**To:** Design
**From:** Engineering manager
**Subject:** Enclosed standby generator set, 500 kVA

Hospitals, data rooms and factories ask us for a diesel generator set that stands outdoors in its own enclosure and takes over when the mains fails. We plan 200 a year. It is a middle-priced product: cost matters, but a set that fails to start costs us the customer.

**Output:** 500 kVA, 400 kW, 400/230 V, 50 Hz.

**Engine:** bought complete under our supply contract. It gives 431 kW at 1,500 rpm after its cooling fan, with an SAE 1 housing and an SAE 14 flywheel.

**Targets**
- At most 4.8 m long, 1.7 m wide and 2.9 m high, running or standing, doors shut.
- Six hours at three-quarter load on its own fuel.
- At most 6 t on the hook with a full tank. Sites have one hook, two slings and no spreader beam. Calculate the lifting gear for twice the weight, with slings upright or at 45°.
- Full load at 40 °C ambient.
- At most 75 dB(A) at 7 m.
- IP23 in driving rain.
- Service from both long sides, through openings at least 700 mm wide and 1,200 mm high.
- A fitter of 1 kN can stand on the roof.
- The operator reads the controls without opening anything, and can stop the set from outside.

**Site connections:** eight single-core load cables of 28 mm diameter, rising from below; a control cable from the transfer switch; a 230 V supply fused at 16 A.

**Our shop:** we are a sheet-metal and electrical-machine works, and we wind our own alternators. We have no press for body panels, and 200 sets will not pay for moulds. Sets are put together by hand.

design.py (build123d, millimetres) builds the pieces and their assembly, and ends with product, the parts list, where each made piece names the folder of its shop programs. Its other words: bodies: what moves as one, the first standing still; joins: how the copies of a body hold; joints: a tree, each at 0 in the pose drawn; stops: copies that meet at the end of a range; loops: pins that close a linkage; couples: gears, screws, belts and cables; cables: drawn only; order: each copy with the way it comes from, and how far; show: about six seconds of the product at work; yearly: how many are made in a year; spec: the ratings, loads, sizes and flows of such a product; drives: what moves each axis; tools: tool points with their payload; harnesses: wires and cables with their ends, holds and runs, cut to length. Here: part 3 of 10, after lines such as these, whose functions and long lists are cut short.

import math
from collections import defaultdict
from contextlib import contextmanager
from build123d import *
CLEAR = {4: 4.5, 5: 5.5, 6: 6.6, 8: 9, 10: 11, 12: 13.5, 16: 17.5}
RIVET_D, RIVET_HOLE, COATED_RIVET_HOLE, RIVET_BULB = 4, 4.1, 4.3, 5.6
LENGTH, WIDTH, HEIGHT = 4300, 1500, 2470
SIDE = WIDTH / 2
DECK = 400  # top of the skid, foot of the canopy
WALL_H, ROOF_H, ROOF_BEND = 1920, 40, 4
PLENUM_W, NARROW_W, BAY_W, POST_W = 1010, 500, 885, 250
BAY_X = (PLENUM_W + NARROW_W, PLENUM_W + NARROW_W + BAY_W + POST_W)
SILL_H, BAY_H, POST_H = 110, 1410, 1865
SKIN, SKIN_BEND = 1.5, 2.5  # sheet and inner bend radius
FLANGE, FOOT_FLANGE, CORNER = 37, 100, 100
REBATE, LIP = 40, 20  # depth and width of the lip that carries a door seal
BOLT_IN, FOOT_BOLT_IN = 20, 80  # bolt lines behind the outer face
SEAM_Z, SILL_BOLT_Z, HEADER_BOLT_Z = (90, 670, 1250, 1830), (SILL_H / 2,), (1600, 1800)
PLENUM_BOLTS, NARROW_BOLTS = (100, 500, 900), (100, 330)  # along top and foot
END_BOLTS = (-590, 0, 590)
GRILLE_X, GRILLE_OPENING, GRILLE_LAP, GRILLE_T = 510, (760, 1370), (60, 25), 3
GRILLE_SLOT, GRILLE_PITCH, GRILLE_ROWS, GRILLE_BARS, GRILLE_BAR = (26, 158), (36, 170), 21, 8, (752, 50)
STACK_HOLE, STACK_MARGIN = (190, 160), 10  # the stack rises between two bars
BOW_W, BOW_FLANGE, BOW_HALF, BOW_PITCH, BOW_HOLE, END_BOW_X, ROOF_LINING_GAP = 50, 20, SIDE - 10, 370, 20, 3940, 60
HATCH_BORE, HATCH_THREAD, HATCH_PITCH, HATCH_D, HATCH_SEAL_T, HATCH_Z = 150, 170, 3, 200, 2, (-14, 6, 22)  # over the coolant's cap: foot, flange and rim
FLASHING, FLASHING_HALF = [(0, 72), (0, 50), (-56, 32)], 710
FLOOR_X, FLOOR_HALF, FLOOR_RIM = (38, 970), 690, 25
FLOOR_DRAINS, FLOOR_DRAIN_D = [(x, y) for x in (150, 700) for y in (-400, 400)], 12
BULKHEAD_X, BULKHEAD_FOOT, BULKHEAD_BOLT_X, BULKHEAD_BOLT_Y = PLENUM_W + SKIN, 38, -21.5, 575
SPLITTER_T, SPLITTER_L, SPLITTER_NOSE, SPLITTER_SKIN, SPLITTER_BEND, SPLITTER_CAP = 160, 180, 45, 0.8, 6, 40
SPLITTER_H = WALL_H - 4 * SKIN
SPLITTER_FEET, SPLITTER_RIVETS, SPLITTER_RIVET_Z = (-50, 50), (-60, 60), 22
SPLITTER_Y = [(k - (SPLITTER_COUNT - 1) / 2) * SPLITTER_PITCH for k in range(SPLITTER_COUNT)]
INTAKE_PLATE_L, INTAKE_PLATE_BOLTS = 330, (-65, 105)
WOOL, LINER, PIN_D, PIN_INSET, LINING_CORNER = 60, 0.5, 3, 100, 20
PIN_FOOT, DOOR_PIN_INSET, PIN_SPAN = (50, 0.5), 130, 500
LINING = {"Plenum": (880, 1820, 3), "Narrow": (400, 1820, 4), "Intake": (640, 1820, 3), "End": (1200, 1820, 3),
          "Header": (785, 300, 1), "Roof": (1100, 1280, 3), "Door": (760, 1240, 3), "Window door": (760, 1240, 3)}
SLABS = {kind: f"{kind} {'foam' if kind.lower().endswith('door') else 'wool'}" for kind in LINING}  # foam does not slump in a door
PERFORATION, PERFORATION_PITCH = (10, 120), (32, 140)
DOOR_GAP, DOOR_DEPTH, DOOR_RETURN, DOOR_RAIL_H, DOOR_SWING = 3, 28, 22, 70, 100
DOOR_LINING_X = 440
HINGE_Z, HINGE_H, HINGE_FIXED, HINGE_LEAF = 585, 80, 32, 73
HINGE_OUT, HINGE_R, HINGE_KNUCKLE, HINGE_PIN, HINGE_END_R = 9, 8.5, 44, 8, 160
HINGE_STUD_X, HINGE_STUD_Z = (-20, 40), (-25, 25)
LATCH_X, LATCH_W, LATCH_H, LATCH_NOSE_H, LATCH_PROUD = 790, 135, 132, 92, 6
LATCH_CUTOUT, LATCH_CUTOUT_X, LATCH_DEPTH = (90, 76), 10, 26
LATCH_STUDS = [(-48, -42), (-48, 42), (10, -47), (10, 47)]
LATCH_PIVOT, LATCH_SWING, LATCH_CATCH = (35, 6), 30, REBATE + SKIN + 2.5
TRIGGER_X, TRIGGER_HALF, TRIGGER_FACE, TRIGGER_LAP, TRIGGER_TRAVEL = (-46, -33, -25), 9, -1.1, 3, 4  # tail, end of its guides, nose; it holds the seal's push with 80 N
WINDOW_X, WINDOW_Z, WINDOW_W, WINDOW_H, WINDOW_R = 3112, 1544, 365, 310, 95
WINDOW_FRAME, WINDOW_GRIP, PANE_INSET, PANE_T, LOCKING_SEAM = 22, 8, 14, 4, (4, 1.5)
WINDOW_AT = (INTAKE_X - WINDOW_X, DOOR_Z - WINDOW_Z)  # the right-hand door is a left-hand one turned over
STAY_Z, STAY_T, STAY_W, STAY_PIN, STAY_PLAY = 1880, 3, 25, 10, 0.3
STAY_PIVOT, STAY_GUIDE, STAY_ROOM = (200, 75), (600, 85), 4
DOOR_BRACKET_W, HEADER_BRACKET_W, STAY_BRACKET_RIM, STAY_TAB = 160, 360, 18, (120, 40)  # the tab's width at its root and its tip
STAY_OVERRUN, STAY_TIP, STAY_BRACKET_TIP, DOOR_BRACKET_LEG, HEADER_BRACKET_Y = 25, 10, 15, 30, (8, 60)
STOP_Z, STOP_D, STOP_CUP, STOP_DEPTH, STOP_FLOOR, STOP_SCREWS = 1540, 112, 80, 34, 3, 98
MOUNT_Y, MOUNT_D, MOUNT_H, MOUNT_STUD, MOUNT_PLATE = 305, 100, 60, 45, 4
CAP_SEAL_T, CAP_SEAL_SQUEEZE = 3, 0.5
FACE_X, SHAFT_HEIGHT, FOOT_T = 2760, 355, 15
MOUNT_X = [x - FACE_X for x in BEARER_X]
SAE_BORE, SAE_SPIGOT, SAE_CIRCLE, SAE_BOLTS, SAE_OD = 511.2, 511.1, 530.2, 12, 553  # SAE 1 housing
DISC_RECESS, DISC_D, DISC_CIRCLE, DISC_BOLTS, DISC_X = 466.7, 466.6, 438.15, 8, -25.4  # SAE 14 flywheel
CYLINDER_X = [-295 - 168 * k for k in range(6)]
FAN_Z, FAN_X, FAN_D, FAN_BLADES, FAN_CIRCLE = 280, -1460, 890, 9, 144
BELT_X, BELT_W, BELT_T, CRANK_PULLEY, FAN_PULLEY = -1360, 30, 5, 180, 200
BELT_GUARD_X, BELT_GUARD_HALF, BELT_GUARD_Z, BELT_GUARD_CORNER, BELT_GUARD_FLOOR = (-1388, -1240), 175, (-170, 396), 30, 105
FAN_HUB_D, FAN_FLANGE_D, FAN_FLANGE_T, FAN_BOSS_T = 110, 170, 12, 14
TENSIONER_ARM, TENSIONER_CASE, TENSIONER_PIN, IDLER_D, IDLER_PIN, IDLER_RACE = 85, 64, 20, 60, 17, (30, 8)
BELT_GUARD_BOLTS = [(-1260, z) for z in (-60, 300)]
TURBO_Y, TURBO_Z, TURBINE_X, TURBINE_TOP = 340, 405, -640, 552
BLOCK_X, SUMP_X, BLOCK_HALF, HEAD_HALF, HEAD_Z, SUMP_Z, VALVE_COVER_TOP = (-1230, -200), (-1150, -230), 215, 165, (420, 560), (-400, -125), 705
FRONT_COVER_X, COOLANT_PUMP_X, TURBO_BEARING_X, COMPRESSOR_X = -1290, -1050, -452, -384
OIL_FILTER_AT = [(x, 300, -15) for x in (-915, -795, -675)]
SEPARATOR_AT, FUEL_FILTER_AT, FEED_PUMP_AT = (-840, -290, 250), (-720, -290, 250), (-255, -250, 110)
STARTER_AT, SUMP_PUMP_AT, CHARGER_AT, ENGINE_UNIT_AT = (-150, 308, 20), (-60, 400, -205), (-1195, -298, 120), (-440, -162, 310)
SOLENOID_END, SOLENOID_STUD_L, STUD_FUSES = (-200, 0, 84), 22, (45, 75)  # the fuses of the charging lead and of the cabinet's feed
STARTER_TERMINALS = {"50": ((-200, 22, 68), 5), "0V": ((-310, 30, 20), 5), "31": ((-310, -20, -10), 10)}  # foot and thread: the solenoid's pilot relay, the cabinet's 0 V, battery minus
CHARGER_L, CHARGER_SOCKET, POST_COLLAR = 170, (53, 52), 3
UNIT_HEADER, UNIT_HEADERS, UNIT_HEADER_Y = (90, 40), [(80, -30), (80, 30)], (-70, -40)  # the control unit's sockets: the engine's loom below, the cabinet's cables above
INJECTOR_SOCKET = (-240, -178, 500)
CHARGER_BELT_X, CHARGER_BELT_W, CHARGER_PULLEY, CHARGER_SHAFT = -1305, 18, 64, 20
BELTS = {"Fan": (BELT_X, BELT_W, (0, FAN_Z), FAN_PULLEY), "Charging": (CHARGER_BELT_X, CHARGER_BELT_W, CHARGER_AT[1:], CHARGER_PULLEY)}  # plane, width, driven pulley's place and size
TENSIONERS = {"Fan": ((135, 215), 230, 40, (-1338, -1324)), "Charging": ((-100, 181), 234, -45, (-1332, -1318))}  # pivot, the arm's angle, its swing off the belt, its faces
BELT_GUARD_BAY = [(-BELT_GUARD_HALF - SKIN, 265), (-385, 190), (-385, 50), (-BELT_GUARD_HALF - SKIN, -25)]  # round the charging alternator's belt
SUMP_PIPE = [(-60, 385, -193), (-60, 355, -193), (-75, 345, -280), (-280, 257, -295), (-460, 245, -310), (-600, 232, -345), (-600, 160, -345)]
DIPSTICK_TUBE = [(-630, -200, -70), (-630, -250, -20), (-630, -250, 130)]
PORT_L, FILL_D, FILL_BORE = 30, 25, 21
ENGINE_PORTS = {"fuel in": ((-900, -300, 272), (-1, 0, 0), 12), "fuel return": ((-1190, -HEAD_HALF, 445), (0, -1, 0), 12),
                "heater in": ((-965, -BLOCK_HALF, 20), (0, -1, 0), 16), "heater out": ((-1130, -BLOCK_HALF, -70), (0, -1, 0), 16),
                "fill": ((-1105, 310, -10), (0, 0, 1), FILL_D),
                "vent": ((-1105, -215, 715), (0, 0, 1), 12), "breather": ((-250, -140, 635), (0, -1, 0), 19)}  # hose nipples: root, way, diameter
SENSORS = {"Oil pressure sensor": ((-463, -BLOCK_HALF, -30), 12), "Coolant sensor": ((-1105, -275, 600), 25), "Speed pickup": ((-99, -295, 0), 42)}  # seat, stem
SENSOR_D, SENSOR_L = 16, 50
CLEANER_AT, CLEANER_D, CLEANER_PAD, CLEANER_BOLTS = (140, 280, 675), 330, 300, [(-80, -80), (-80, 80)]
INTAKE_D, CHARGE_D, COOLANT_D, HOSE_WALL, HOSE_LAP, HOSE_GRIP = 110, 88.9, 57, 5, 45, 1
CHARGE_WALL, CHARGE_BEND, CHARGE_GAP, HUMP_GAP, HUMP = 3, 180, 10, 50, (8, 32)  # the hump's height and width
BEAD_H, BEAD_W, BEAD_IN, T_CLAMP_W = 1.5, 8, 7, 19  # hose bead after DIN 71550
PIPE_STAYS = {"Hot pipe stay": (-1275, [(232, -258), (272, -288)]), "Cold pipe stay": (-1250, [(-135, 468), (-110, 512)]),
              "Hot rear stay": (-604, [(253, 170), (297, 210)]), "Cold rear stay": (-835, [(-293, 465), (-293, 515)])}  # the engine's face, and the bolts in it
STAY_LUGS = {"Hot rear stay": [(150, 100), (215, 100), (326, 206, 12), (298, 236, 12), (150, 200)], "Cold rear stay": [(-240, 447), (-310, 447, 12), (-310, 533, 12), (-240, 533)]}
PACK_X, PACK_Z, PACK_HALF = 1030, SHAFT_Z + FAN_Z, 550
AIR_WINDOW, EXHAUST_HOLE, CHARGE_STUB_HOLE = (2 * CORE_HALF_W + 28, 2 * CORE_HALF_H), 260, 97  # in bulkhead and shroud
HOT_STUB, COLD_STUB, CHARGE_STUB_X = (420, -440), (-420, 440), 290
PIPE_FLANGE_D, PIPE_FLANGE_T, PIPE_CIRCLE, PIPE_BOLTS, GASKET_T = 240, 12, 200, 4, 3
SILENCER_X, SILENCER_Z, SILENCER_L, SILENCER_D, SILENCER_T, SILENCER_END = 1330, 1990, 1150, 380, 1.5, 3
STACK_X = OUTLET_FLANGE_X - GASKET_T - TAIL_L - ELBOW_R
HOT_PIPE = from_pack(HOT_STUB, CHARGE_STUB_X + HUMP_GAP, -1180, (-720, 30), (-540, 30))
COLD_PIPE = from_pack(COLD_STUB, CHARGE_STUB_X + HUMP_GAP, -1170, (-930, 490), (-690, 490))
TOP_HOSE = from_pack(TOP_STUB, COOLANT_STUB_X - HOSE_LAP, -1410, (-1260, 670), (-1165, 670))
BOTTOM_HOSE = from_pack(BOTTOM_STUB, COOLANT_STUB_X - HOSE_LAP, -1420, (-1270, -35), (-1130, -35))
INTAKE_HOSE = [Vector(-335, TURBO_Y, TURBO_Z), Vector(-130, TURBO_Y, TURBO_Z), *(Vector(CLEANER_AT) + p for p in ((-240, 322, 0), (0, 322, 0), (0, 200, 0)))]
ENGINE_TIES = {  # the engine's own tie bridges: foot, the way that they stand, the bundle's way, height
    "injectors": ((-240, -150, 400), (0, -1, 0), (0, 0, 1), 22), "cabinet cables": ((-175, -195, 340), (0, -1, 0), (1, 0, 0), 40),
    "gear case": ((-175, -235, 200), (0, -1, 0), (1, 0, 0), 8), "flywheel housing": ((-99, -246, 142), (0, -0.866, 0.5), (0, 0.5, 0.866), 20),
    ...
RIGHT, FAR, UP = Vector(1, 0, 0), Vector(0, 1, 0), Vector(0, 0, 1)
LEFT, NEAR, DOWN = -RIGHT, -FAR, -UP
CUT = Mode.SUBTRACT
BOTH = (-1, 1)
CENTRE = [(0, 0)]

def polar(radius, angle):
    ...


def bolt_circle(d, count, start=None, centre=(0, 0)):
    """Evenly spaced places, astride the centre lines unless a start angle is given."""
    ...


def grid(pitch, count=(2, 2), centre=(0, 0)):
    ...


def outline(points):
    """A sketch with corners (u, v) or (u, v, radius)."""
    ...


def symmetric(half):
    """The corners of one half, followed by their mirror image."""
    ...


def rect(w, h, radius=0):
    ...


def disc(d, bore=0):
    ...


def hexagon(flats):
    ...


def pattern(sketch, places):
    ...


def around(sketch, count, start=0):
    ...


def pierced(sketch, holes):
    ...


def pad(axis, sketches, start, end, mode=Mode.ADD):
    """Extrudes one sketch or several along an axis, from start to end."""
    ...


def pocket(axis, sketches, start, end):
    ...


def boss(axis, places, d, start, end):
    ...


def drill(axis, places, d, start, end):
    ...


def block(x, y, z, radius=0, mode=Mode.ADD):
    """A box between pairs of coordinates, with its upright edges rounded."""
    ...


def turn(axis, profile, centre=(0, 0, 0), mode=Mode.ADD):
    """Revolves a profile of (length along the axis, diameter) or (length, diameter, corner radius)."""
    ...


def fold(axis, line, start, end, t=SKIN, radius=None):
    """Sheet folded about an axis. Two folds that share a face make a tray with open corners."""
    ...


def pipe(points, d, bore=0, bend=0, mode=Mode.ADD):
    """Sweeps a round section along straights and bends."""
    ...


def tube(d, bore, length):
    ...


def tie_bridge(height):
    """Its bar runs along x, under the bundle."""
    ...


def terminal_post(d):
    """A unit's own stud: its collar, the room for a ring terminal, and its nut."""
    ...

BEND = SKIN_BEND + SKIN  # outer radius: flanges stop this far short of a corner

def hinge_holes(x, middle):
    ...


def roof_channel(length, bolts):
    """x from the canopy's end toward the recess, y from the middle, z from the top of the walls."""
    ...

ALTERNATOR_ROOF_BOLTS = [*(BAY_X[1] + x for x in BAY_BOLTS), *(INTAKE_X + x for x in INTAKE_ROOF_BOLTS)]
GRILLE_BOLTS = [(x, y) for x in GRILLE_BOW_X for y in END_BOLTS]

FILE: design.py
def make_roof_grille():  # comes off to reach the radiator's front
    (slot_w, slot_l), outer_bar, edge = GRILLE_SLOT, GRILLE_PITCH[1] * (GRILLE_BARS - 1) / 2, GRILLE_OPENING[1] / 2
    short = edge - outer_bar - (GRILLE_PITCH[1] - slot_l)
    slots = [(x, y) for x, y in grid(GRILLE_PITCH, (GRILLE_ROWS, GRILLE_BARS - 1), (GRILLE_X, 0))
             if abs(x - STACK_X) > (STACK_HOLE[0] + slot_w) / 2 + STACK_MARGIN or abs(y - TURBO_Y) > slot_l]
    end_slots = grid((GRILLE_PITCH[0], outer_bar + edge), (GRILLE_ROWS, 2), (GRILLE_X, 0))
    plate = Pos(GRILLE_X, 0) * rect(*(size + 2 * lap for size, lap in zip(GRILLE_OPENING, GRILLE_LAP)), 10)
    with BuildPart() as grille:
        pad("Z", pierced(plate, pattern(rect(slot_w, slot_l), slots) + pattern(rect(slot_w, short), end_slots)), 0, GRILLE_T)
        pocket("Z", Pos(STACK_X, TURBO_Y) * rect(*STACK_HOLE, STACK_HOLE[1] / 2), 0, GRILLE_T)
        drill("Z", GRILLE_BOLTS, CLEAR[6], 0, GRILLE_T)
    return grille.part


def make_grille_bar():
    length, height = GRILLE_BAR
    with BuildPart() as bar:
        pad("Y", outline(symmetric([(length / 2, -height, 10), (length / 2, 0)])), -GRILLE_T / 2, GRILLE_T / 2)
    return bar.part


def make_alternator_roof():
    with BuildPart() as roof:
        roof_channel(LENGTH - BAY_X[1], [LENGTH - x for x in ALTERNATOR_ROOF_BOLTS])
    return roof.part


def make_roof_bow():
    """A hat section under the roof's skin; its ends lie in the eaves."""
    half, top = BOW_W / 2, ROOF_H - 2 * SKIN
    with BuildPart() as bow:
        fold("Y", symmetric([(-half - BOW_FLANGE, top), (-half, top), (-half, SKIN)]), -BOW_HALF, BOW_HALF)
        drill("Z", [(0, y) for y in END_BOLTS], BOW_HOLE, SKIN, 2 * SKIN)  # they drain it, and pass the anvil for the grille's clinch nuts
    return bow.part


def make_hatch_ring():
    foot, flange, rim = HATCH_Z
    with BuildPart() as ring:
        pad("Z", disc(HATCH_THREAD, HATCH_BORE), foot, rim)
        pad("Z", disc(HATCH_D, HATCH_BORE), HATCH_SEAL_T, flange)
    return ring.part


def make_hatch_seal():
    return tube(HATCH_D, HATCH_THREAD, HATCH_SEAL_T + CAP_SEAL_SQUEEZE)


def make_hatch_nut():
    with BuildPart() as nut:
        pad("Z", disc(HATCH_D - 10, HATCH_THREAD), -SKIN - 10, -SKIN)
        drill("Z", bolt_circle(HATCH_D - 10, 6), 8, -SKIN - 10, -SKIN)
    return nut.part


def make_hatch_cap():
    with BuildPart() as cap:
        turn("Z", [(0, 0), (0, HATCH_THREAD), (-12, HATCH_THREAD), (-12, HATCH_THREAD + 14), (4, HATCH_THREAD + 14, 3), (4, 0)])
        block((-50, 50), (-6, 6), (4, 18), 5)
    return cap.part


def make_flashing():
    """Sheds the rain that runs down the bulkhead over the rim of the plenum's floor."""
    with BuildPart() as flashing:
        fold("Y", FLASHING[::-1], -FLASHING_HALF, FLASHING_HALF)
    return flashing.part


def make_plenum_floor():
    with BuildPart() as floor:
        fold("Y", [(FLOOR_X[0], FLOOR_RIM), (FLOOR_X[0], 0), (FLOOR_X[1], 0), (FLOOR_X[1], FLOOR_RIM)], -FLOOR_HALF, FLOOR_HALF)
        drill("Z", [(x, s * (SIDE - FOOT_BOLT_IN)) for x in PLENUM_BOLTS for s in BOTH], CLEAR[8], 0, SKIN)
        drill("Z", FLOOR_DRAINS, FLOOR_DRAIN_D, 0, SKIN)
    return floor.part


def make_bulkhead():
    wing, foot, head = SIDE - BEND - 1, SIDE - FOOT_FLANGE - 5, SIDE - FLANGE - BEND
    edge = [(foot, BEND), (foot, 2 * BEND), (wing, 2 * BEND), (wing, WALL_H - 5), (head, WALL_H - 5), (head, WALL_H)]
    crown = WALL_H + ROOF_H - SKIN
    with BuildPart() as bulkhead:
        pad("X", outline(symmetric(edge)), 0, SKIN)
        fold("Y", [(-BULKHEAD_FOOT, 0), (SKIN, 0), (SKIN, 2 * BEND)], -foot, foot)
        fold("Y", [(SKIN, WALL_H), (SKIN, crown), (-FLOOR_RIM, crown)], -head, head)
        pocket("X", Pos(0, PACK_Z - DECK) * rect(*AIR_WINDOW, 10), 0, SKIN)
        drill("X", [(TURBO_Y, SILENCER_Z - DECK)], EXHAUST_HOLE, 0, SKIN)
        drill("X", [(s * (SIDE - BOLT_IN), z) for s in BOTH for z in SEAM_Z], CLEAR[8], 0, SKIN)
        drill("Z", [(BULKHEAD_BOLT_X, s * BULKHEAD_BOLT_Y) for s in BOTH], CLEAR[8], 0, SKIN)
    return bulkhead.part


def make_intake_plate():  # under and over the splitters
    half = INTAKE_PLATE_L / 2
    with BuildPart() as plate:
        fold("Y", symmetric([(-half, FLOOR_RIM), (-half, 0)]), -FLOOR_HALF, FLOOR_HALF)
        drill("Z", [(x, s * (SIDE - FOOT_BOLT_IN)) for x in INTAKE_PLATE_BOLTS for s in BOTH], CLEAR[8], 0, SKIN)
        drill("Z", [(x, y) for x in SPLITTER_FEET for y in SPLITTER_Y], COATED_RIVET_HOLE, 0, SKIN)
    return plate.part


def perforation(width, height, centre=(0, 0)):
    return grid(PERFORATION_PITCH, [int((size - 20) // pitch) for size, pitch in zip((width, height), PERFORATION_PITCH)], centre)


def make_splitter_cap():
    half = SPLITTER_T / 2 - SPLITTER_SKIN
    with BuildPart() as cap:
        fold("X", symmetric([(-half, SPLITTER_CAP), (-half, 0)]), SPLITTER_BEND - SPLITTER_L / 2, SPLITTER_L / 2 - SPLITTER_BEND)
        drill("Z", [(x, 0) for x in SPLITTER_FEET], RIVET_HOLE, 0, SKIN)
        drill("Y", [(x, SPLITTER_RIVET_Z) for x in SPLITTER_RIVETS], RIVET_HOLE, -half, half)
    return cap.part


def make_splitter_skin():
    half = SPLITTER_T / 2
    through = (half - SPLITTER_SKIN, half)
    with BuildPart() as skin:
        fold("Z", symmetric([(SPLITTER_L / 2 + SPLITTER_NOSE, 1), (SPLITTER_L / 2, half)]), 2, SPLITTER_H - 2, SPLITTER_SKIN, SPLITTER_BEND)
        drill("Y", [(x, z) for x in SPLITTER_RIVETS for z in (SPLITTER_RIVET_Z, SPLITTER_H - SPLITTER_RIVET_Z)], RIVET_HOLE, *through)
        pocket("Y", pattern(rect(*PERFORATION), perforation(SPLITTER_L, SPLITTER_H - SPLITTER_CAP, (0, SPLITTER_H / 2))), *through)
    return skin.part


def make_splitter_wool():
    half, height = SPLITTER_T / 2 - SPLITTER_SKIN - 2 * SKIN, SPLITTER_H - 2 * SKIN
    shoulder, nose = SPLITTER_L / 2 + 1.2, SPLITTER_L / 2 + SPLITTER_NOSE - 0.4
    with BuildPart() as wool:
        pad("Z", outline(symmetric([(shoulder, -half), (nose, 0), (shoulder, half)])), 0, height)
        for z in (0, height - SPLITTER_CAP):  # room for the rivets
            drill("Z", [(x, 0) for x in SPLITTER_FEET] + [(x, s * half) for x in SPLITTER_RIVETS for s in BOTH], 14, z, z + SPLITTER_CAP)
    return wool.part


# Linings: origin in the middle, on the sheet that carries them; z points into the canopy
def lining_pins(kind):
    width, height, rows = LINING[kind]
    span = width - 2 * (DOOR_PIN_INSET if SLABS[kind].endswith("foam") else PIN_INSET)
    fields = math.ceil((span - 2 * PIN_INSET) / PIN_SPAN)  # the narrowest has one line of pins down its middle
    return grid((span / max(fields, 1), (height - 2 * PIN_INSET) / max(rows - 1, 1)), (fields + 1, rows))


def lining_openings(kind):
    """Middle and size of what is cut out for a latch and a window."""
    latch = ((LATCH_X - DOOR_LINING_X, 0), (LATCH_W + 15, LATCH_H + 28))
    window = ((WINDOW_AT[0] - DOOR_LINING_X, -WINDOW_AT[1]), (WINDOW_W + 10, WINDOW_H + 10))
    return {"Door": [latch], "Window door": [latch, window]}.get(kind, [])


def make_slab(kind):
    """What absorbs the sound; it is pushed over the pins, which pierce it."""
    with BuildPart() as slab:
        pad("Z", rect(*LINING[kind][:2]), 0, WOOL)
        for middle, size in lining_openings(kind):
            pocket("Z", Pos(*middle) * rect(*size, LINING_CORNER), 0, WOOL)
        if kind == "Roof":  # grooves for the bows
            pocket("Z", pattern(rect(BOW_W + 2 * BOW_FLANGE, WIDTH), grid((BOW_PITCH, 0), (2, 1))), 0, ROOF_H - SKIN)
        if SLABS[kind].endswith("wool"):  # foam closes round a pin, wool does not
            pocket("Z", pattern(rect(PIN_D, PIN_D), lining_pins(kind)), 0, WOOL)
    return slab.part


def make_door_foam():
    return make_slab("Door")


def make_window_door_foam():
    return make_slab("Window door")


def liner(kind):
    width, height, _ = LINING[kind]
    plain = lining_openings(kind) + [(pin, (10, 10)) for pin in lining_pins(kind)]
    slots = [slot for slot in perforation(width, height)
             if all(any(abs(slot[k] - middle[k]) > (size[k] + PERFORATION[k]) / 2 + 8 for k in (0, 1)) for middle, size in plain)]
    with BuildPart() as sheet:
        pad("Z", pierced(rect(width, height, 3), pattern(rect(*PERFORATION), slots) + pattern(disc(CLEAR[4]), lining_pins(kind))), 0, LINER)
        for middle, size in lining_openings(kind):
            pocket("Z", Pos(*middle) * rect(*size, LINING_CORNER), 0, LINER)
    return sheet.part


def make_plenum_liner():
    return liner("Plenum")


def make_narrow_liner():
    return liner("Narrow")


def make_intake_liner():
    return liner("Intake")


def make_end_liner():
    return liner("End")


def make_header_liner():
    return liner("Header")


def make_roof_liner():
    return liner("Roof")


def make_door_liner():
    return liner("Door")


def make_window_door_liner():
    return liner("Window door")

def make_lining_pin():
    head = WOOL + LINER
    with BuildPart() as pin:  # its two prongs are bent over the liner
        pad("Z", rect(PIN_FOOT[0], PIN_FOOT[0]), 0, PIN_FOOT[1])
        pad("Z", rect(PIN_D, PIN_D), 0, head)
        pad("Z", rect(30, PIN_D), head, head + PIN_D / 2)
    return pin.part


# ================================================================ doors and their fittings
def make_door():  # the corners are welded shut and ground before coating
    left, right, half = DOOR_GAP, BAY_W - DOOR_GAP, BAY_H / 2 - DOOR_GAP
    short = DOOR_DEPTH - BEND - 0.5
    with BuildPart() as door:
        fold("Z", [(left + DOOR_RETURN, DOOR_DEPTH), (left, DOOR_DEPTH), (left, 0), (right, 0), (right, DOOR_DEPTH), (right - DOOR_RETURN, DOOR_DEPTH)], BEND - half, half - BEND)
        fold("X", [(short, half), (0, half), (0, -half), (short, -half)], left + BEND, right - BEND)
        hinge_holes(HINGE_STUD_X[1], 0)
        pocket("Y", Pos(LATCH_X + LATCH_CUTOUT_X, 0) * rect(*LATCH_CUTOUT, 6), 0, SKIN)
        drill("Y", [(LATCH_X + x, z) for x, z in LATCH_STUDS], CLEAR[5], 0, SKIN)
    return door.part


def make_door_rail():
    """Welded to skin, flange and both returns, it makes a door's top or bottom edge a box that does not twist, and carries the sealing face on."""
    half, edge = BAY_W / 2 - DOOR_GAP - DOOR_RETURN - 0.5, BAY_H / 2 - DOOR_GAP
    with BuildPart() as channel:
        fold("X", [(SKIN, edge - DOOR_RAIL_H), (DOOR_DEPTH, edge - DOOR_RAIL_H), (DOOR_DEPTH, edge - SKIN), (BEND + 2, edge - SKIN)], -half, half)
    return channel.part


def window_outline(inset):
    return rect(WINDOW_W - 2 * inset, WINDOW_H - 2 * inset, WINDOW_R - inset)


def make_window_door():
    with BuildPart() as door:
        add(make_door())
        pocket("Y", Pos(*WINDOW_AT) * window_outline(WINDOW_GRIP), 0, SKIN)
    return door.part


def make_window_gasket():
    """Glazing rubber with one groove for the door's sheet, one for the pane, and the seam of its locking lip in front."""
    with BuildPart() as gasket:
        pad("Y", pierced(window_outline(0), [window_outline(WINDOW_FRAME)]), -7, 8)
        fillet(gasket.faces().sort_by(Axis.Y)[0].edges(), 4)
        pocket("Y", pierced(window_outline(-1), [window_outline(WINDOW_GRIP)]), 0, SKIN)
        pocket("Y", window_outline(PANE_INSET), -1, PANE_T - 1)
        outer, inner = (window_outline((WINDOW_FRAME + s * LOCKING_SEAM[0]) / 2) for s in BOTH)
        pocket("Y", pierced(outer, [inner]), -7, LOCKING_SEAM[1] - 7)
    return gasket.part


def make_window_pane():
    with BuildPart() as pane:
        pad("Y", window_outline(PANE_INSET), -1, PANE_T - 1)
    return pane.part


def make_door_seal():
    """Push-on edge trim with a bulb of 17, which the shut door squeezes to 12. Origin: the middle of the opening, on the canopy's outer face."""
    def band(outer, inner):
        return pierced(rect(BAY_W - 2 * outer, BAY_H - 2 * outer), [rect(BAY_W - 2 * inner, BAY_H - 2 * inner)])

    with BuildPart() as seal:
        pad("Y", band(8, LIP + 2), DOOR_DEPTH - 1.4, REBATE)  # drawn almost as squeezed
        fillet(seal.faces().sort_by(Axis.Y)[0].edges(), 5)
        pad("Y", band(6, LIP + 4), REBATE - 2.5, REBATE + SKIN + 2.5)
        pocket("Y", band(0, LIP), REBATE, REBATE + SKIN)
    return seal.part


HINGE_AXIS = [(0, -HINGE_OUT)]


def make_hinge_base():
    half, crown = HINGE_H / 2, -HINGE_OUT - HINGE_R + 1
    with BuildPart() as base:
        pad("Z", outline([(-HINGE_FIXED, 0), (-HINGE_FIXED, crown + 3, 5), (-2, crown), (-2, 0)]), -half, half)
        pad("Y", Pos(HINGE_END_R - HINGE_FIXED + 0.5, 0) * disc(2 * HINGE_END_R), crown, 0, Mode.INTERSECT)
        boss("Z", HINGE_AXIS, 2 * HINGE_R, -half, half)
        stop = Pos(*HINGE_AXIS[0]) * Rot(0, 0, -DOOR_SWING) * outline([(0, -HINGE_R), (30, -HINGE_R), (30, HINGE_R), (0, HINGE_R)])
        pocket("Z", stop, -HINGE_KNUCKLE / 2, HINGE_KNUCKLE / 2)
        drill("Z", HINGE_AXIS, 2 * HINGE_R + 1, -HINGE_KNUCKLE / 2, HINGE_KNUCKLE / 2)
        boss("Z", HINGE_AXIS, HINGE_PIN, -half, half)
        boss("Y", [(HINGE_STUD_X[0], z) for z in HINGE_STUD_Z], 6, 0, 14)
    return base.part


def make_hinge_leaf():
    half, knuckle, crown = HINGE_H / 2, HINGE_KNUCKLE / 2 - 0.1, -HINGE_OUT - HINGE_R + 1
    with BuildPart() as leaf:
        pad("Z", outline([(HINGE_R + 0.5, 0), (HINGE_R + 0.5, crown), (HINGE_LEAF, crown + 6, 5), (HINGE_LEAF, 0)]), -half, half)
        block((0, HINGE_R + 1), (crown, -2), (-knuckle, knuckle))
        boss("Z", HINGE_AXIS, 2 * HINGE_R, -knuckle, knuckle)
        drill("Z", HINGE_AXIS, HINGE_PIN + 0.1, -half, half)
        boss("Y", [(HINGE_STUD_X[1], z) for z in HINGE_STUD_Z], 6, 0, 14)
    return leaf.part


def make_latch_case():
    half, (x, y) = LATCH_W / 2, LATCH_PIVOT
    face = [(half, -LATCH_NOSE_H / 2, 12), (half, LATCH_NOSE_H / 2, 12), (9 - half, LATCH_H / 2 + 2, 18), (-half - 2, 0, 150), (9 - half, -LATCH_H / 2 - 2, 18)]
    well = [(-31, -35, 4), (8, -35, 8), (24, -15), (48, -15, 3), (48, 15, 3), (24, 15), (8, 35, 8), (-31, 35, 4)]
    with BuildPart() as case:
        pad("Y", outline(face), -LATCH_PROUD, 0)
        fillet(case.faces().sort_by(Axis.Y)[0].edges(), 3)
        pad("Y", Pos(LATCH_CUTOUT_X, 0) * rect(LATCH_CUTOUT[0] - 1, LATCH_CUTOUT[1] - 1, 6), 0, LATCH_DEPTH)
        pocket("Y", outline(well), -LATCH_PROUD, LATCH_DEPTH - 3)
        block((x - 17.4, x + 5.1), (0, LATCH_DEPTH), (-10.2, 10.2), mode=CUT)  # its ends stop the pawl's arm
        boss("Z", [(x, y)], 6, -16, 16)
        boss("Y", LATCH_STUDS, 5, 0, 12)
        tail, guide, nose = TRIGGER_X
        block((tail - TRIGGER_TRAVEL, nose), (-LATCH_PROUD, TRIGGER_FACE + 0.1), (-TRIGGER_HALF - 0.1, TRIGGER_HALF + 0.1), mode=CUT)
        block((tail - TRIGGER_TRAVEL, guide), (TRIGGER_FACE - 2.1, TRIGGER_FACE + 0.1), (-TRIGGER_HALF - 3.1, TRIGGER_HALF + 3.1), mode=CUT)
    return case.part


def make_latch_handle():
    """A T-handle with its key cylinder, and the arm that carries the pawl."""
    x, y = LATCH_PIVOT
    with BuildPart() as handle:
        pad("Y", outline([(-24, -32, 3), (-13, -32, 3), (-13, -12, 5), (x + 7, -12, 3), (x + 7, 12, 3), (-13, 12, 5), (-13, 32, 3), (-24, 32, 3)]), 1 - LATCH_PROUD, y)
        boss("Y", [(6, 0)], 26, -LATCH_PROUD - 1, 14)
        boss("Z", [(x, y)], 16, -14.9, 14.9)
        block((x - 5, x + 5), (y, LATCH_CATCH), (-10, 10))
        drill("Z", [(x, y)], 6.1, -16, 16)
        pocket("Y", Pos(6, 0) * rect(2.5, 10), -LATCH_PROUD - 1, 0)
        block((TRIGGER_X[2] - TRIGGER_LAP, TRIGGER_X[2] + 2), (TRIGGER_FACE, TRIGGER_FACE + 3), (-TRIGGER_HALF, TRIGGER_HALF))  # the lip under the trigger
    return handle.part


def make_latch_trigger():
    """A sprung thumb slide. It snaps over the handle's lip, so that no push on the door can turn the pawl."""
    tail, guide, nose = TRIGGER_X
    with BuildPart() as trigger:
        pad("Z", outline([(tail, TRIGGER_FACE), (nose, TRIGGER_FACE), (nose, -2), (nose - 4, -LATCH_PROUD), (tail + 6, -LATCH_PROUD), (tail + 4, -LATCH_PROUD - 2), (tail, -LATCH_PROUD - 2)]),
            -TRIGGER_HALF, TRIGGER_HALF)
        block((tail, guide), (TRIGGER_FACE - 2, TRIGGER_FACE), (-TRIGGER_HALF - 3, TRIGGER_HALF + 3))
    return trigger.part


def make_latch_pawl():
    """Catches behind the post's lip; it is screwed on and set once the door hangs."""
    x, y = LATCH_PIVOT[0], LATCH_CATCH
    with BuildPart() as pawl:
        pad("Z", outline([(x - 7, y), (x + 47, y), (x + 47, y + 3), (x + 35, y + 8), (x - 7, y + 8)]), -10, 10)
        pad("Y", Pos(x, 0) * hexagon(10), y + 8, y + 12)
    return pawl.part


def stay_reach(angle):
    """From the stay's pivot on the door to its guide pin, with the door open by this angle."""
    axis = Vector(*HINGE_AXIS[0])
    return ((Vector(*STAY_PIVOT) - axis).rotate(Axis.Z, -angle) + axis - Vector(*STAY_GUIDE)).length


def make_door_stay():
    slot, start, end = STAY_PIN + STAY_PLAY, stay_reach(0) - STAY_OVERRUN, stay_reach(DOOR_SWING) + STAY_PIN / 2
    with BuildPart() as stay:
        block((-STAY_W / 2, round(end) + STAY_TIP), (-STAY_W / 2, STAY_W / 2), (-STAY_T / 2, STAY_T / 2), STAY_W / 2)
        drill("Z", CENTRE, slot, -STAY_T, STAY_T)
        block((start, end), (-slot / 2, slot / 2), (-STAY_T, STAY_T), slot / 2, CUT)
    return stay.part


def make_stay_pin():
    with BuildPart() as pin:
        pad("Z", hexagon(17), STAY_ROOM, STAY_ROOM + 4)
        boss("Z", CENTRE, STAY_PIN, 0, STAY_ROOM)
        boss("Z", CENTRE, 6, -12, 0)
    return pin.part


def stay_tab(width, root, tip):
    """Cuts a bracket's flange back to a rim, and to a tab for the stay's pin."""
    rim = root + STAY_BRACKET_RIM
    corner = [(STAY_TAB[0] / 2, rim), (width / 2, rim), (width / 2, tip), (STAY_TAB[1] / 2, tip)]
    pocket("Z", [outline([(s * x, y) for x, y in corner]) for s in BOTH], -STAY_T, STAY_T)


def make_door_bracket():
    tip = STAY_PIVOT[1] + STAY_BRACKET_TIP
    with BuildPart() as bracket:
        fold("X", [(tip, 0), (DOOR_DEPTH, 0), (DOOR_DEPTH, -DOOR_BRACKET_LEG)], -DOOR_BRACKET_W / 2, DOOR_BRACKET_W / 2, STAY_T)
        stay_tab(DOOR_BRACKET_W, DOOR_DEPTH, tip)
        drill("Z", [(0, STAY_PIVOT[1])], CLEAR[6], -STAY_T, 0)
    return bracket.part


def make_header_bracket():
    rise = DECK + SILL_H + BAY_H + SKIN - STAY_Z - STAY_ROOM / 2
    (start, step), tip = HEADER_BRACKET_Y, STAY_GUIDE[1] + STAY_BRACKET_TIP
    with BuildPart() as bracket:
        fold("X", [(start, rise), (step, rise), (step, 0), (tip, 0)], -HEADER_BRACKET_W / 2, HEADER_BRACKET_W / 2, STAY_T)
        stay_tab(HEADER_BRACKET_W, step - STAY_T, tip)
        drill("Z", [(0, STAY_GUIDE[1])], CLEAR[6], 0, STAY_T)
    return bracket.part


def make_stop_shroud():
    """The cup in which the stop button is sunk; z points out of the post."""
    floor = -STOP_DEPTH - STOP_FLOOR
    with BuildPart() as shroud:
        turn("Z", [(floor, 0), (floor, STOP_CUP - 10, 4), (0, STOP_CUP), (0, STOP_D), (4, STOP_D, 2.5), (4, STOP_CUP - 4, 2), (-STOP_DEPTH, STOP_CUP - 15, 2), (-STOP_DEPTH, 0)])
        drill("Z", CENTRE, 22.5, floor, 0)  # 22 mm hole
        drill("Z", bolt_circle(STOP_SCREWS, 4), CLEAR[4], 0, 4)
    return shroud.part


def make_stop_body():
    with BuildPart() as body:
        turn("Z", [(-13, 0), (-13, 22), (0, 22), (0, 29.5), (11, 29.5, 1.2), (11, 18.3), (5, 18.3), (5, 0)])
    return body.part


def make_stop_head():
    with BuildPart() as head:
        turn("Z", [(10, 0), (10, 18), (20, 18), (20, 40, 1.5), (39, 40, 9.5), (39, 0)])
    return head.part


def make_stop_nut():
    with BuildPart() as nut:
        pad("Z", disc(29, 22), -8, -2)
    return nut.part


STOP_BLOCK, STOP_BLOCKS, STOP_CLAMP_Z = (9.7, 38), grid((10, 0), (2, 1)), -39  # each contact block has a clamp at either end


def make_stop_contacts():
    with BuildPart() as contacts:
        pad("Z", rect(29.5, 29.5, 2), -19, -13)
        pad("Z", pattern(rect(*STOP_BLOCK), STOP_BLOCKS), -47, -19)
    return contacts.part


# ================================================================ engine, bought complete
def bolt_heads(axis, places, flats, face, way=1):
    pad(axis, pattern(hexagon(flats), places), face, face + way * flats / 2)


def ridge(middle, d, height=BEAD_H, width=BEAD_W):
    """The part of a turned profile that rises from the diameter d and returns to it."""
    return [(middle - width / 2, d), (middle - width / 6, d + 2 * height, height), (middle + width / 6, d + 2 * height, height), (middle + width / 2, d)]


def hose_bead(centre, d=CHARGE_D, mode=Mode.ADD):
    turn("X", [(-BEAD_W / 2, d - 1), *ridge(0, d - 0.1), (BEAD_W / 2, d - 1)], centre, mode)


def engine_block():
    """The crankcase with its ribs and core plugs, and the sump under it."""
    floor, rail = SUMP_Z
    webs = [(a + b) / 2 for a, b in zip(CYLINDER_X, CYLINDER_X[1:])]
    with BuildPart() as casting:
        pad("X", outline(symmetric([(BLOCK_HALF, -110), (BLOCK_HALF, 70, 40), (150, 200, 40), (150, HEAD_Z[0])])), *BLOCK_X)
        block(BLOCK_X, (-228, 228), (rail, -100))
        boss("Z", [(x, s * 100) for x in CYLINDER_X for s in BOTH], 124, 120, HEAD_Z[0])
        pad("Z", pattern(rect(14, 450), [(x, 0) for x in webs]), -100, 60)
        drill("Y", [(x, 360) for x in webs[2:]], 40, -152, -145)
        with BuildSketch(Plane.XY.offset(rail)), Locations((sum(SUMP_X) / 2, 0)):
            RectangleRounded(SUMP_X[1] - SUMP_X[0], 400, 60)
        extrude(amount=floor - rail, taper=6)
        fillet(casting.faces().sort_by(Axis.Z)[0].edges(), 25)
        for x in webs:
            pad("X", outline(symmetric([(170, floor + 35), (218, rail)])), x - 4, x + 4)
        block((SUMP_X[0] - 15, SUMP_X[1] + 15), (-223, 223), (rail - 8, rail), 30)
        bolt_heads("Z", [(x + along, s * 212) for x in webs for along in (-42, 42) for s in BOTH], 13, rail - 8, -1)
        pad("Y", Pos(CYLINDER_X[3], floor + 45) * hexagon(27), -192, -165)  # drain plug
    return casting.part


def engine_head():
    """The cylinder head with valve cover, oil filler, inlet manifold and thermostat housing."""
    joint_z, top = HEAD_Z[1], VALVE_COVER_TOP
    studs = [(x, s * (HEAD_HALF - 12)) for x in CYLINDER_X for s in BOTH]
    with BuildPart() as head:
        block((BLOCK_X[0] + 5, BLOCK_X[1]), (-HEAD_HALF, HEAD_HALF), HEAD_Z, 15)
        block((BLOCK_X[0] + 10, BLOCK_X[1]), (5 - HEAD_HALF, HEAD_HALF - 5), (joint_z, joint_z + 10), 15)
        pad("X", outline(symmetric([(150, joint_z), (135, top, 45)])), BLOCK_X[0] + 20, BLOCK_X[1])
        pad("Z", pattern(rect(700, 12, 5), grid((0, 45), (1, 4), (-620, 0))), top, top + 5)
        boss("Z", studs, 22, joint_z, joint_z + 45)
        bolt_heads("Z", studs, 13, joint_z + 45)
        turn("Z", [(0, 0), (0, 56), (12, 56), (12, 72), (28, 72, 5), (28, 0)], (-1050, 0, top))
        pad("X", Pos(-205, 490) * rect(100, 104, 25), -1150, -280)
        bolt_heads("Y", [(x, 490) for x in CYLINDER_X], 15, -255, -1)
        pipe([COLD_PIPE[-1] + RIGHT * CHARGE_GAP, (-540, COLD_STUB[0], 490), (-540, -220, 490)], CHARGE_D, CHARGE_D - 10, 80)
        hose_bead(COLD_PIPE[-1] + RIGHT * (CHARGE_GAP + BEAD_IN))
        boss("X", PIPE_STAYS["Cold pipe stay"][1], 28, PIPE_STAYS["Cold pipe stay"][0], BLOCK_X[0] + 10)
        block((-1150, -1060), (-275, -158), (530, 715), 25)
        block((-1156, -1054), (-281, -158), (560, 576), 28)
        pipe([TOP_HOSE[-1] + LEFT * HOSE_LAP, TOP_HOSE[-1] + RIGHT * 30], COOLANT_D, COOLANT_D - 8)
    return head.part


def engine_rear():
    """The gear case with the fuel feed pump and a lifting eye, and the flywheel housing, SAE 1."""
    front, back = BLOCK_X[1], STARTER_AT[0]
    x, y, z = SUMP_PUMP_AT
    with BuildPart() as housing:
        pad("X", outline(symmetric([(235, -150, 30), (235, 250, 60), (180, 400, 60), (180, 690, 60)])), front, back)
        bolt_heads("X", grid((310, 90), (2, 4), (0, 500)), 15, back)
        pad("X", Pos(-60, 715) * pierced(rect(70, 110, 34), [Pos(0, 20) * disc(36)]), back - 30, back - 16)
        turn("X", [(back, 0), (back, 570, 25), (-20, 570), (-20, SAE_OD), (0, SAE_OD), (0, 0)])
        pad("X", around(Pos(285, 0) * rect(20, 24, 8), SAE_BOLTS, 180 / SAE_BOLTS), back + 28, -24)
        block((-130, -30), (-120, 120), (200, CLEANER_PAD))
        pad("X", Pos(STARTER_AT[1] - 20, STARTER_AT[2]) * rect(190, 150, 70), back, -105)
        block((x - 20, x + 20), (230, y - 34), (z + 70, z + 120))
        x, y, z = SENSORS["Speed pickup"][0]
        boss("Y", [(x, z)], 40, y, y + 20)
        x, y, z = FEED_PUMP_AT
        pad("X", Pos(y + 10, z) * rect(120, 100, 45), front - 8, back - 8)
        turn("X", [(-45, 0), (-45, 76, 10), (front - x, 76), (front - x, 0)], FEED_PUMP_AT)
        drill("X", CENTRE, SAE_BORE, -120, 0)
        drill("X", bolt_circle(SAE_CIRCLE, SAE_BOLTS), 10, -22, 0)
        drill("Z", CLEANER_BOLTS, 10, CLEANER_PAD - 20, CLEANER_PAD)
    return housing.part


def engine_front():
    """The front cover with fan spindle, the tensioners' spring cases, feet and a lifting eye, and the charging alternator's bracket, which closes the belt guard's back."""
    back = BLOCK_X[0]
    with BuildPart() as cover:
        pad("X", outline(symmetric([(BELT_GUARD_HALF, -150, 30), (BELT_GUARD_HALF, 390, 50)])), FRONT_COVER_X, back)
        turn("X", [(FRONT_COVER_X, 0), (FRONT_COVER_X, 130), (-1339.9, 100), (-1339.9, 40), (-1355, 40), (-1355, 70), (-1385, 70), (-1385, 0)], (0, 0, FAN_Z))
        pad("X", outline(symmetric([(360, -SHAFT_HEIGHT), (360, -320), (165, -190), (165, -100)])), -1275, -1235)
        pad("X", Pos(-60, 625) * pierced(rect(70, 290, 34), [Pos(0, 110) * disc(36)]), back - 8, back + 6)
        pad("X", Pos(8, 0) * outline(BELT_GUARD_BAY), back - 15, back)
        pad("X", Pos(CHARGER_AT[1] + 43, CHARGER_AT[2]) * rect(240, 160, 78), back - 2, CHARGER_AT[0])
        drill("X", [CHARGER_AT[1:]], CHARGER_SHAFT + 4, back - 15, CHARGER_AT[0])
        for pivot, _, _, (front, rear) in TENSIONERS.values():
            turn("X", [(FRONT_COVER_X, 0), (FRONT_COVER_X, TENSIONER_CASE), (rear + 0.1, TENSIONER_CASE, 4), (rear + 0.1, TENSIONER_PIN), (front - 0.1, TENSIONER_PIN),
                       (front - 0.1, 30), (front - 3, 30), (front - 3, 0)], (0, *pivot))
        for s in BOTH:
            block((-1385, -1240), (s * 245, s * 360), (-SHAFT_HEIGHT, FOOT_T - SHAFT_HEIGHT))
            drill("Y", BELT_GUARD_BOLTS, 8, s * (BELT_GUARD_HALF - 18), s * BELT_GUARD_HALF)
        drill("Z", [(MOUNT_X[0], s * MOUNT_Y) for s in BOTH], CLEAR[16], -SHAFT_HEIGHT, FOOT_T - SHAFT_HEIGHT)
    return cover.part


def make_engine():
    inlet, cooler, (clip_x, clip_y, clip_z) = BOTTOM_HOSE[-1], (-860, 280), SUMP_PIPE[4]
    with BuildPart() as engine:
        add([engine_block(), engine_head(), engine_rear(), engine_front()])
        # near side: fuel filter head, dipstick tube, hose nipples
        block((SEPARATOR_AT[0] - 60, FUEL_FILTER_AT[0] + 60), (-345, -140), (SEPARATOR_AT[2], SEPARATOR_AT[2] + 45), 20)
        pipe(DIPSTICK_TUBE, 12, bend=40)
        extrude([at(root, way) * disc(d) for root, way, d in ENGINE_PORTS.values()], amount=PORT_L)
        # far side: coolant pump, oil cooler cover, oil filter head, the sump pump's pipe with its clip
        pipe([inlet + LEFT * HOSE_LAP, (COOLANT_PUMP_X, inlet.Y, inlet.Z), (COOLANT_PUMP_X, 220, inlet.Z)], COOLANT_D, COOLANT_D - 8, 50)
        turn("Y", [(200, 0), (200, 140), (255, 140, 20), (255, 0)], (COOLANT_PUMP_X, 0, -20))
        pad("Y", Pos(*cooler) * rect(560, 150, 30), 140, 195)
        bolt_heads("Y", grid((100, 116), (6, 2), cooler), 13, 195)
        block((OIL_FILTER_AT[0][0] - 60, OIL_FILTER_AT[-1][0] + 60), (170, 360), (OIL_FILTER_AT[0][2], OIL_FILTER_AT[0][2] + 50), 25)
        pipe(SUMP_PIPE, 22, bend=20)
        turn("X", [(15, 0), (15, 32), (35, 32), (35, 0)], (clip_x, clip_y + 2, clip_z + 2))
        pad("X", outline([(clip_y, clip_z), (clip_y + 4, clip_z), (190, clip_z + 90), (180, clip_z + 90)]), clip_x + 17, clip_x + 33)
        for name, corners in STAY_LUGS.items():
            pad("X", outline(corners), PIPE_STAYS[name][0], PIPE_STAYS[name][0] + 26)
        x, y, z = INJECTOR_SOCKET
        block((x - 20, x + 20), (y - 12, 5 - HEAD_HALF), (z, z + 30), 3)
        add([Plane(foot, x_dir=along, z_dir=way).location * tie_bridge(height) for foot, way, along, height in ENGINE_TIES.values()])
        x, y, z = ENGINE_PORTS["fill"][0]
        drill("Z", [(x, y)], FILL_BORE, inlet.Z, z + PORT_L)
        drill("X", CENTRE, 110.1, FRONT_COVER_X, -120)
        for face, bolts in PIPE_STAYS.values():
            drill("X", bolts, 10, face, face + 22)
        for (x, y, z), stem in SENSORS.values():
            drill("Y", [(x, z)], SENSOR_D, y, y + stem)
    return engine.part


def make_sensor(name):
    with BuildPart() as sensor:
        turn("Z", [(-SENSORS[name][1], 0), (-SENSORS[name][1], SENSOR_D), (0, SENSOR_D), (0, 21), (32, 21, 2), (32, 0)])
        pad("Z", hexagon(24), 0, 10)
        pad("Z", rect(20, 13, 3), 30, SENSOR_L)
    return sensor.part


def make_dipstick():
    with BuildPart() as handle:
        turn("Z", [(0, 0), (0, 18), (14, 18), (30, 7), (30, 0)])
        pad("Y", Pos(0, 46) * disc(42, 28), -4, 4)
    return handle.part


def pulley_rim(d, x=BELT_X, width=BELT_W):
    ends = (x - width / 2 - 1, x + width / 2 + 1)
    return [(ends[0] - 4, d + 12), (ends[0], d + 12), (ends[0], d), (ends[1], d), (ends[1], d + 12), (ends[1] + 4, d + 12)]


def make_crankshaft():
    with BuildPart() as crank:  # with two pulleys, damper and SAE 14 flywheel
        turn("X", [(-1380, 0), *pulley_rim(CRANK_PULLEY), (-1340, 300, 4), (-1319, 300, 4), *pulley_rim(CRANK_PULLEY, CHARGER_BELT_X, CHARGER_BELT_W),
                   (FRONT_COVER_X - 0.1, 140), (FRONT_COVER_X - 0.1, 110), (-119.9, 110), (-119.9, 180), (-110, 180), (-110, 504), (-88, 504), (-88, 490),
                   (DISC_X + 10, 490), (DISC_X + 10, DISC_RECESS), (DISC_X, DISC_RECESS), (DISC_X, 400), (-55, 390), (-55, 0)])
        drill("X", bolt_circle(DISC_CIRCLE, DISC_BOLTS), 12, DISC_X - 26, DISC_X)
    return crank.part


def make_fan_hub():
    with BuildPart() as hub:
        turn("X", [(FAN_X - 6, 0), (FAN_X - 6, 50), (FAN_X, 50), (FAN_X, FAN_FLANGE_D), (FAN_X + FAN_FLANGE_T, FAN_FLANGE_D),
                   (FAN_X + FAN_FLANGE_T, FAN_HUB_D, 3), (-1380, FAN_HUB_D), *pulley_rim(FAN_PULLEY),
                   (-1340, 40.1), (-1354.9, 40.1), (-1354.9, 70.1), (-1385.1, 70.1), (-1385.1, 0)])
        drill("X", bolt_circle(FAN_CIRCLE, 6), CLEAR[8], FAN_X, FAN_X + FAN_FLANGE_T)
    return hub.part


def idler_at(kind):
    pivot, angle, _, _ = TENSIONERS[kind]
    return tuple(Vector(*pivot) + polar(TENSIONER_ARM, angle))[:2]


def belt_line(kind, t):
    """From the crankshaft's pulley past the idler, which runs on its back, and round the driven pulley; t is measured from the ribbed side."""
    _, _, centre, pulley = BELTS[kind]
    wheels = [(Vector(), CRANK_PULLEY / 2 + t), (Vector(*idler_at(kind)), t - BELT_T - IDLER_D / 2), (Vector(*centre), pulley / 2 + t)]
    spans = list(zip(wheels, wheels[1:] + wheels[:1]))
    normals = [math.degrees(math.atan2((b - a).Y, (b - a).X) - math.acos((ra - rb) / (b - a).length)) for (a, ra), (b, rb) in spans]
    edges = []
    for k, ((a, ra), (b, rb)) in enumerate(spans):
        wrap = (normals[k] - normals[k - 1]) % math.copysign(360, ra)
        edges.append(Edge.make_three_point_arc(*(a + polar(ra, normals[k] - wrap * share) for share in (1, 0.5, 0))))
        edges.append(Edge.make_line(a + polar(ra, normals[k]), b + polar(rb, normals[k])))
    return Wire(edges)


def ribbed_belt(kind):
    width = BELTS[kind][1]
    with BuildPart() as belt:
        pad("X", Face(belt_line(kind, BELT_T), [belt_line(kind, 0)]), -width / 2, width / 2)
    return belt.part


def make_tensioner(kind):
    """The arm, along y from its pivot; a square drive in it lifts the idler off the belt."""
    faces, plane, (race, width), tip = TENSIONERS[kind][3], BELTS[kind][0], IDLER_RACE, [(TENSIONER_ARM, 0)]
    with BuildPart() as arm:
        pad("X", outline([(0, -19), (TENSIONER_ARM, -12), (TENSIONER_ARM, 12), (0, 19)]), *faces)
        boss("X", CENTRE, 44, *faces)
        boss("X", tip, 28, *faces)
        boss("X", tip, IDLER_PIN, sum(faces) / 2, plane)
        boss("X", tip, race, plane - width / 2, plane + width / 2)
        drill("X", CENTRE, TENSIONER_PIN + 0.1, *faces)
        pocket("X", Pos(TENSIONER_ARM / 2, 0) * rect(13, 13), *faces)
    return arm.part


def make_idler(kind):
    half, (race, width) = BELTS[kind][1] / 2 + 1, IDLER_RACE
    with BuildPart() as idler:
        pad("X", disc(IDLER_D, IDLER_PIN + 0.1), -half, half)
        drill("X", CENTRE, race + 0.1, -width / 2 - 0.1, width / 2 + 0.1)
    return idler.part


def make_fan_belt():
    return ribbed_belt("Fan")


def make_charging_belt():
    return ribbed_belt("Charging")


def make_turbine():
    flange = (TURBINE_X, TURBO_Y)
    with BuildPart() as turbine:  # with the exhaust manifold and the outlet elbow
        turn("X", [(-1180, 0), (-1180, 80, 25), (-250, 80, 25), (-250, 0)], (0, 212, 488))
        pad("Y", pattern(rect(56, 50, 12), [(x, 488) for x in CYLINDER_X]), 165, 212)
        pad("Y", pattern(rect(110, 76, 14), [(x, 488) for x in CYLINDER_X]), 165, 171)
        turn("X", [(-545, 0), (-545, 230, 30), (-475, 230, 30), (-475, 90), (-430, 90), (-430, 0)], (0, TURBO_Y, TURBO_Z))
        block((-532, -488), (220, TURBO_Y - 20), (458, 500))
        pipe([(-540, TURBO_Y, TURBO_Z), (*flange, TURBO_Z), (*flange, TURBINE_TOP - 9)], 134, 118, 90)
        pad("Z", Pos(*flange) * disc(PIPE_FLANGE_D, 126), TURBINE_TOP - 18, TURBINE_TOP)
        drill("Z", bolt_circle(PIPE_CIRCLE, PIPE_BOLTS, centre=flange), 12, TURBINE_TOP - 18, TURBINE_TOP)
    return turbine.part


def make_compressor():
    mouth = INTAKE_HOSE[0].X + HOSE_LAP
    with BuildPart() as compressor:
        turn("X", [(-430, 0), (-430, 220, 28), (-350, 220, 28), (-350, INTAKE_D), (mouth, INTAKE_D), (mouth, 100), (-360, 100), (-360, 0)], (0, TURBO_Y, TURBO_Z))
        pipe([(COMPRESSOR_X, 385, 385), (COMPRESSOR_X, HOT_STUB[0], 330), (COMPRESSOR_X, HOT_STUB[0], HOT_PIPE[-1].Z), HOT_PIPE[-1] + RIGHT * CHARGE_GAP], CHARGE_D, CHARGE_D - 10, 70)
        hose_bead(HOT_PIPE[-1] + RIGHT * (CHARGE_GAP + BEAD_IN))
    return compressor.part


def make_starter():
    with BuildPart() as starter:
        turn("X", [(0, 0), (0, 140), (-15, 140), (-15, 105), (-90, 105), (-90, 120), (-310, 120, 15), (-310, 0)])
        boss("X", [(0, 78)], 62, SOLENOID_END[0], -40)
        boss("X", [SOLENOID_END[1:]], 10, SOLENOID_END[0] - SOLENOID_STUD_L, SOLENOID_END[0])
        add([Plane(foot, z_dir=LEFT).location * terminal_post(d) for foot, d in STARTER_TERMINALS.values()])
    return starter.part

def make_stud_fuse():
    with BuildPart() as fuse:
        block((-3, 0), (-11, 11), (-11, STUD_FUSES[1] + 11))
        pad("X", pattern(rect(22, 22, 3), [(0, z) for z in STUD_FUSES]), -SOLENOID_STUD_L, -3)
        pad("X", hexagon(16), -12, -3)
        drill("X", CENTRE, 10, -12, 0)
    return fuse.part


def make_charging_alternator():
    with BuildPart() as alternator:
        turn("X", [(0, 0), (0, 130), (40, 130), (40, 150), (110, 150), (110, 140), (CHARGER_L, 140, 20), (CHARGER_L, 0)])
        pocket("X", around(Pos(48, 0) * rect(26, 8), 12), CHARGER_L - 10, CHARGER_L)
        pocket("X", around(Pos(64, 0) * rect(12, 10), 16), 10, 34)
        add(Plane((CHARGER_L, 0, 0), z_dir=RIGHT).location * terminal_post(8))  # B+
        pad("X", Pos(*CHARGER_SOCKET) * rect(18, 20, 3), CHARGER_L - 35, CHARGER_L)
        turn("X", [(0, 0), (0, CHARGER_SHAFT + 0.1), (9.9, CHARGER_SHAFT + 0.1), (9.9, 47.1), (24.1, 47.1), (24.1, 0)], mode=CUT)
    return alternator.part


def make_charging_pulley():
    rim = pulley_rim(CHARGER_PULLEY, CHARGER_BELT_X - CHARGER_AT[0], CHARGER_BELT_W)
    with BuildPart() as pulley:  # with its shaft and front bearing
        turn("X", [(rim[0][0], 0), *rim, (rim[-1][0], CHARGER_SHAFT), (10, CHARGER_SHAFT), (10, 47), (24, 47), (24, 0)])
        bolt_heads("X", CENTRE, 24, rim[0][0], -1)
    return pulley.part


def make_engine_control_unit():
    with BuildPart() as unit:
        pad("Y", rect(300, 150, 12), -40, 0)
        pad("Y", pattern(rect(5, 130), grid((14, 0), (10, 1), (-60, 0))), -48, -40)
        pad("Y", pattern(rect(*UNIT_HEADER, 5), UNIT_HEADERS), *UNIT_HEADER_Y)
    return unit.part


def make_filter_can(d, length):
    with BuildPart() as can:
        turn("Z", [(0, 0), (0, d + 3), (-10, d + 3), (-10, d), (-length, d, 14), (-length, 0)])
    return can.part
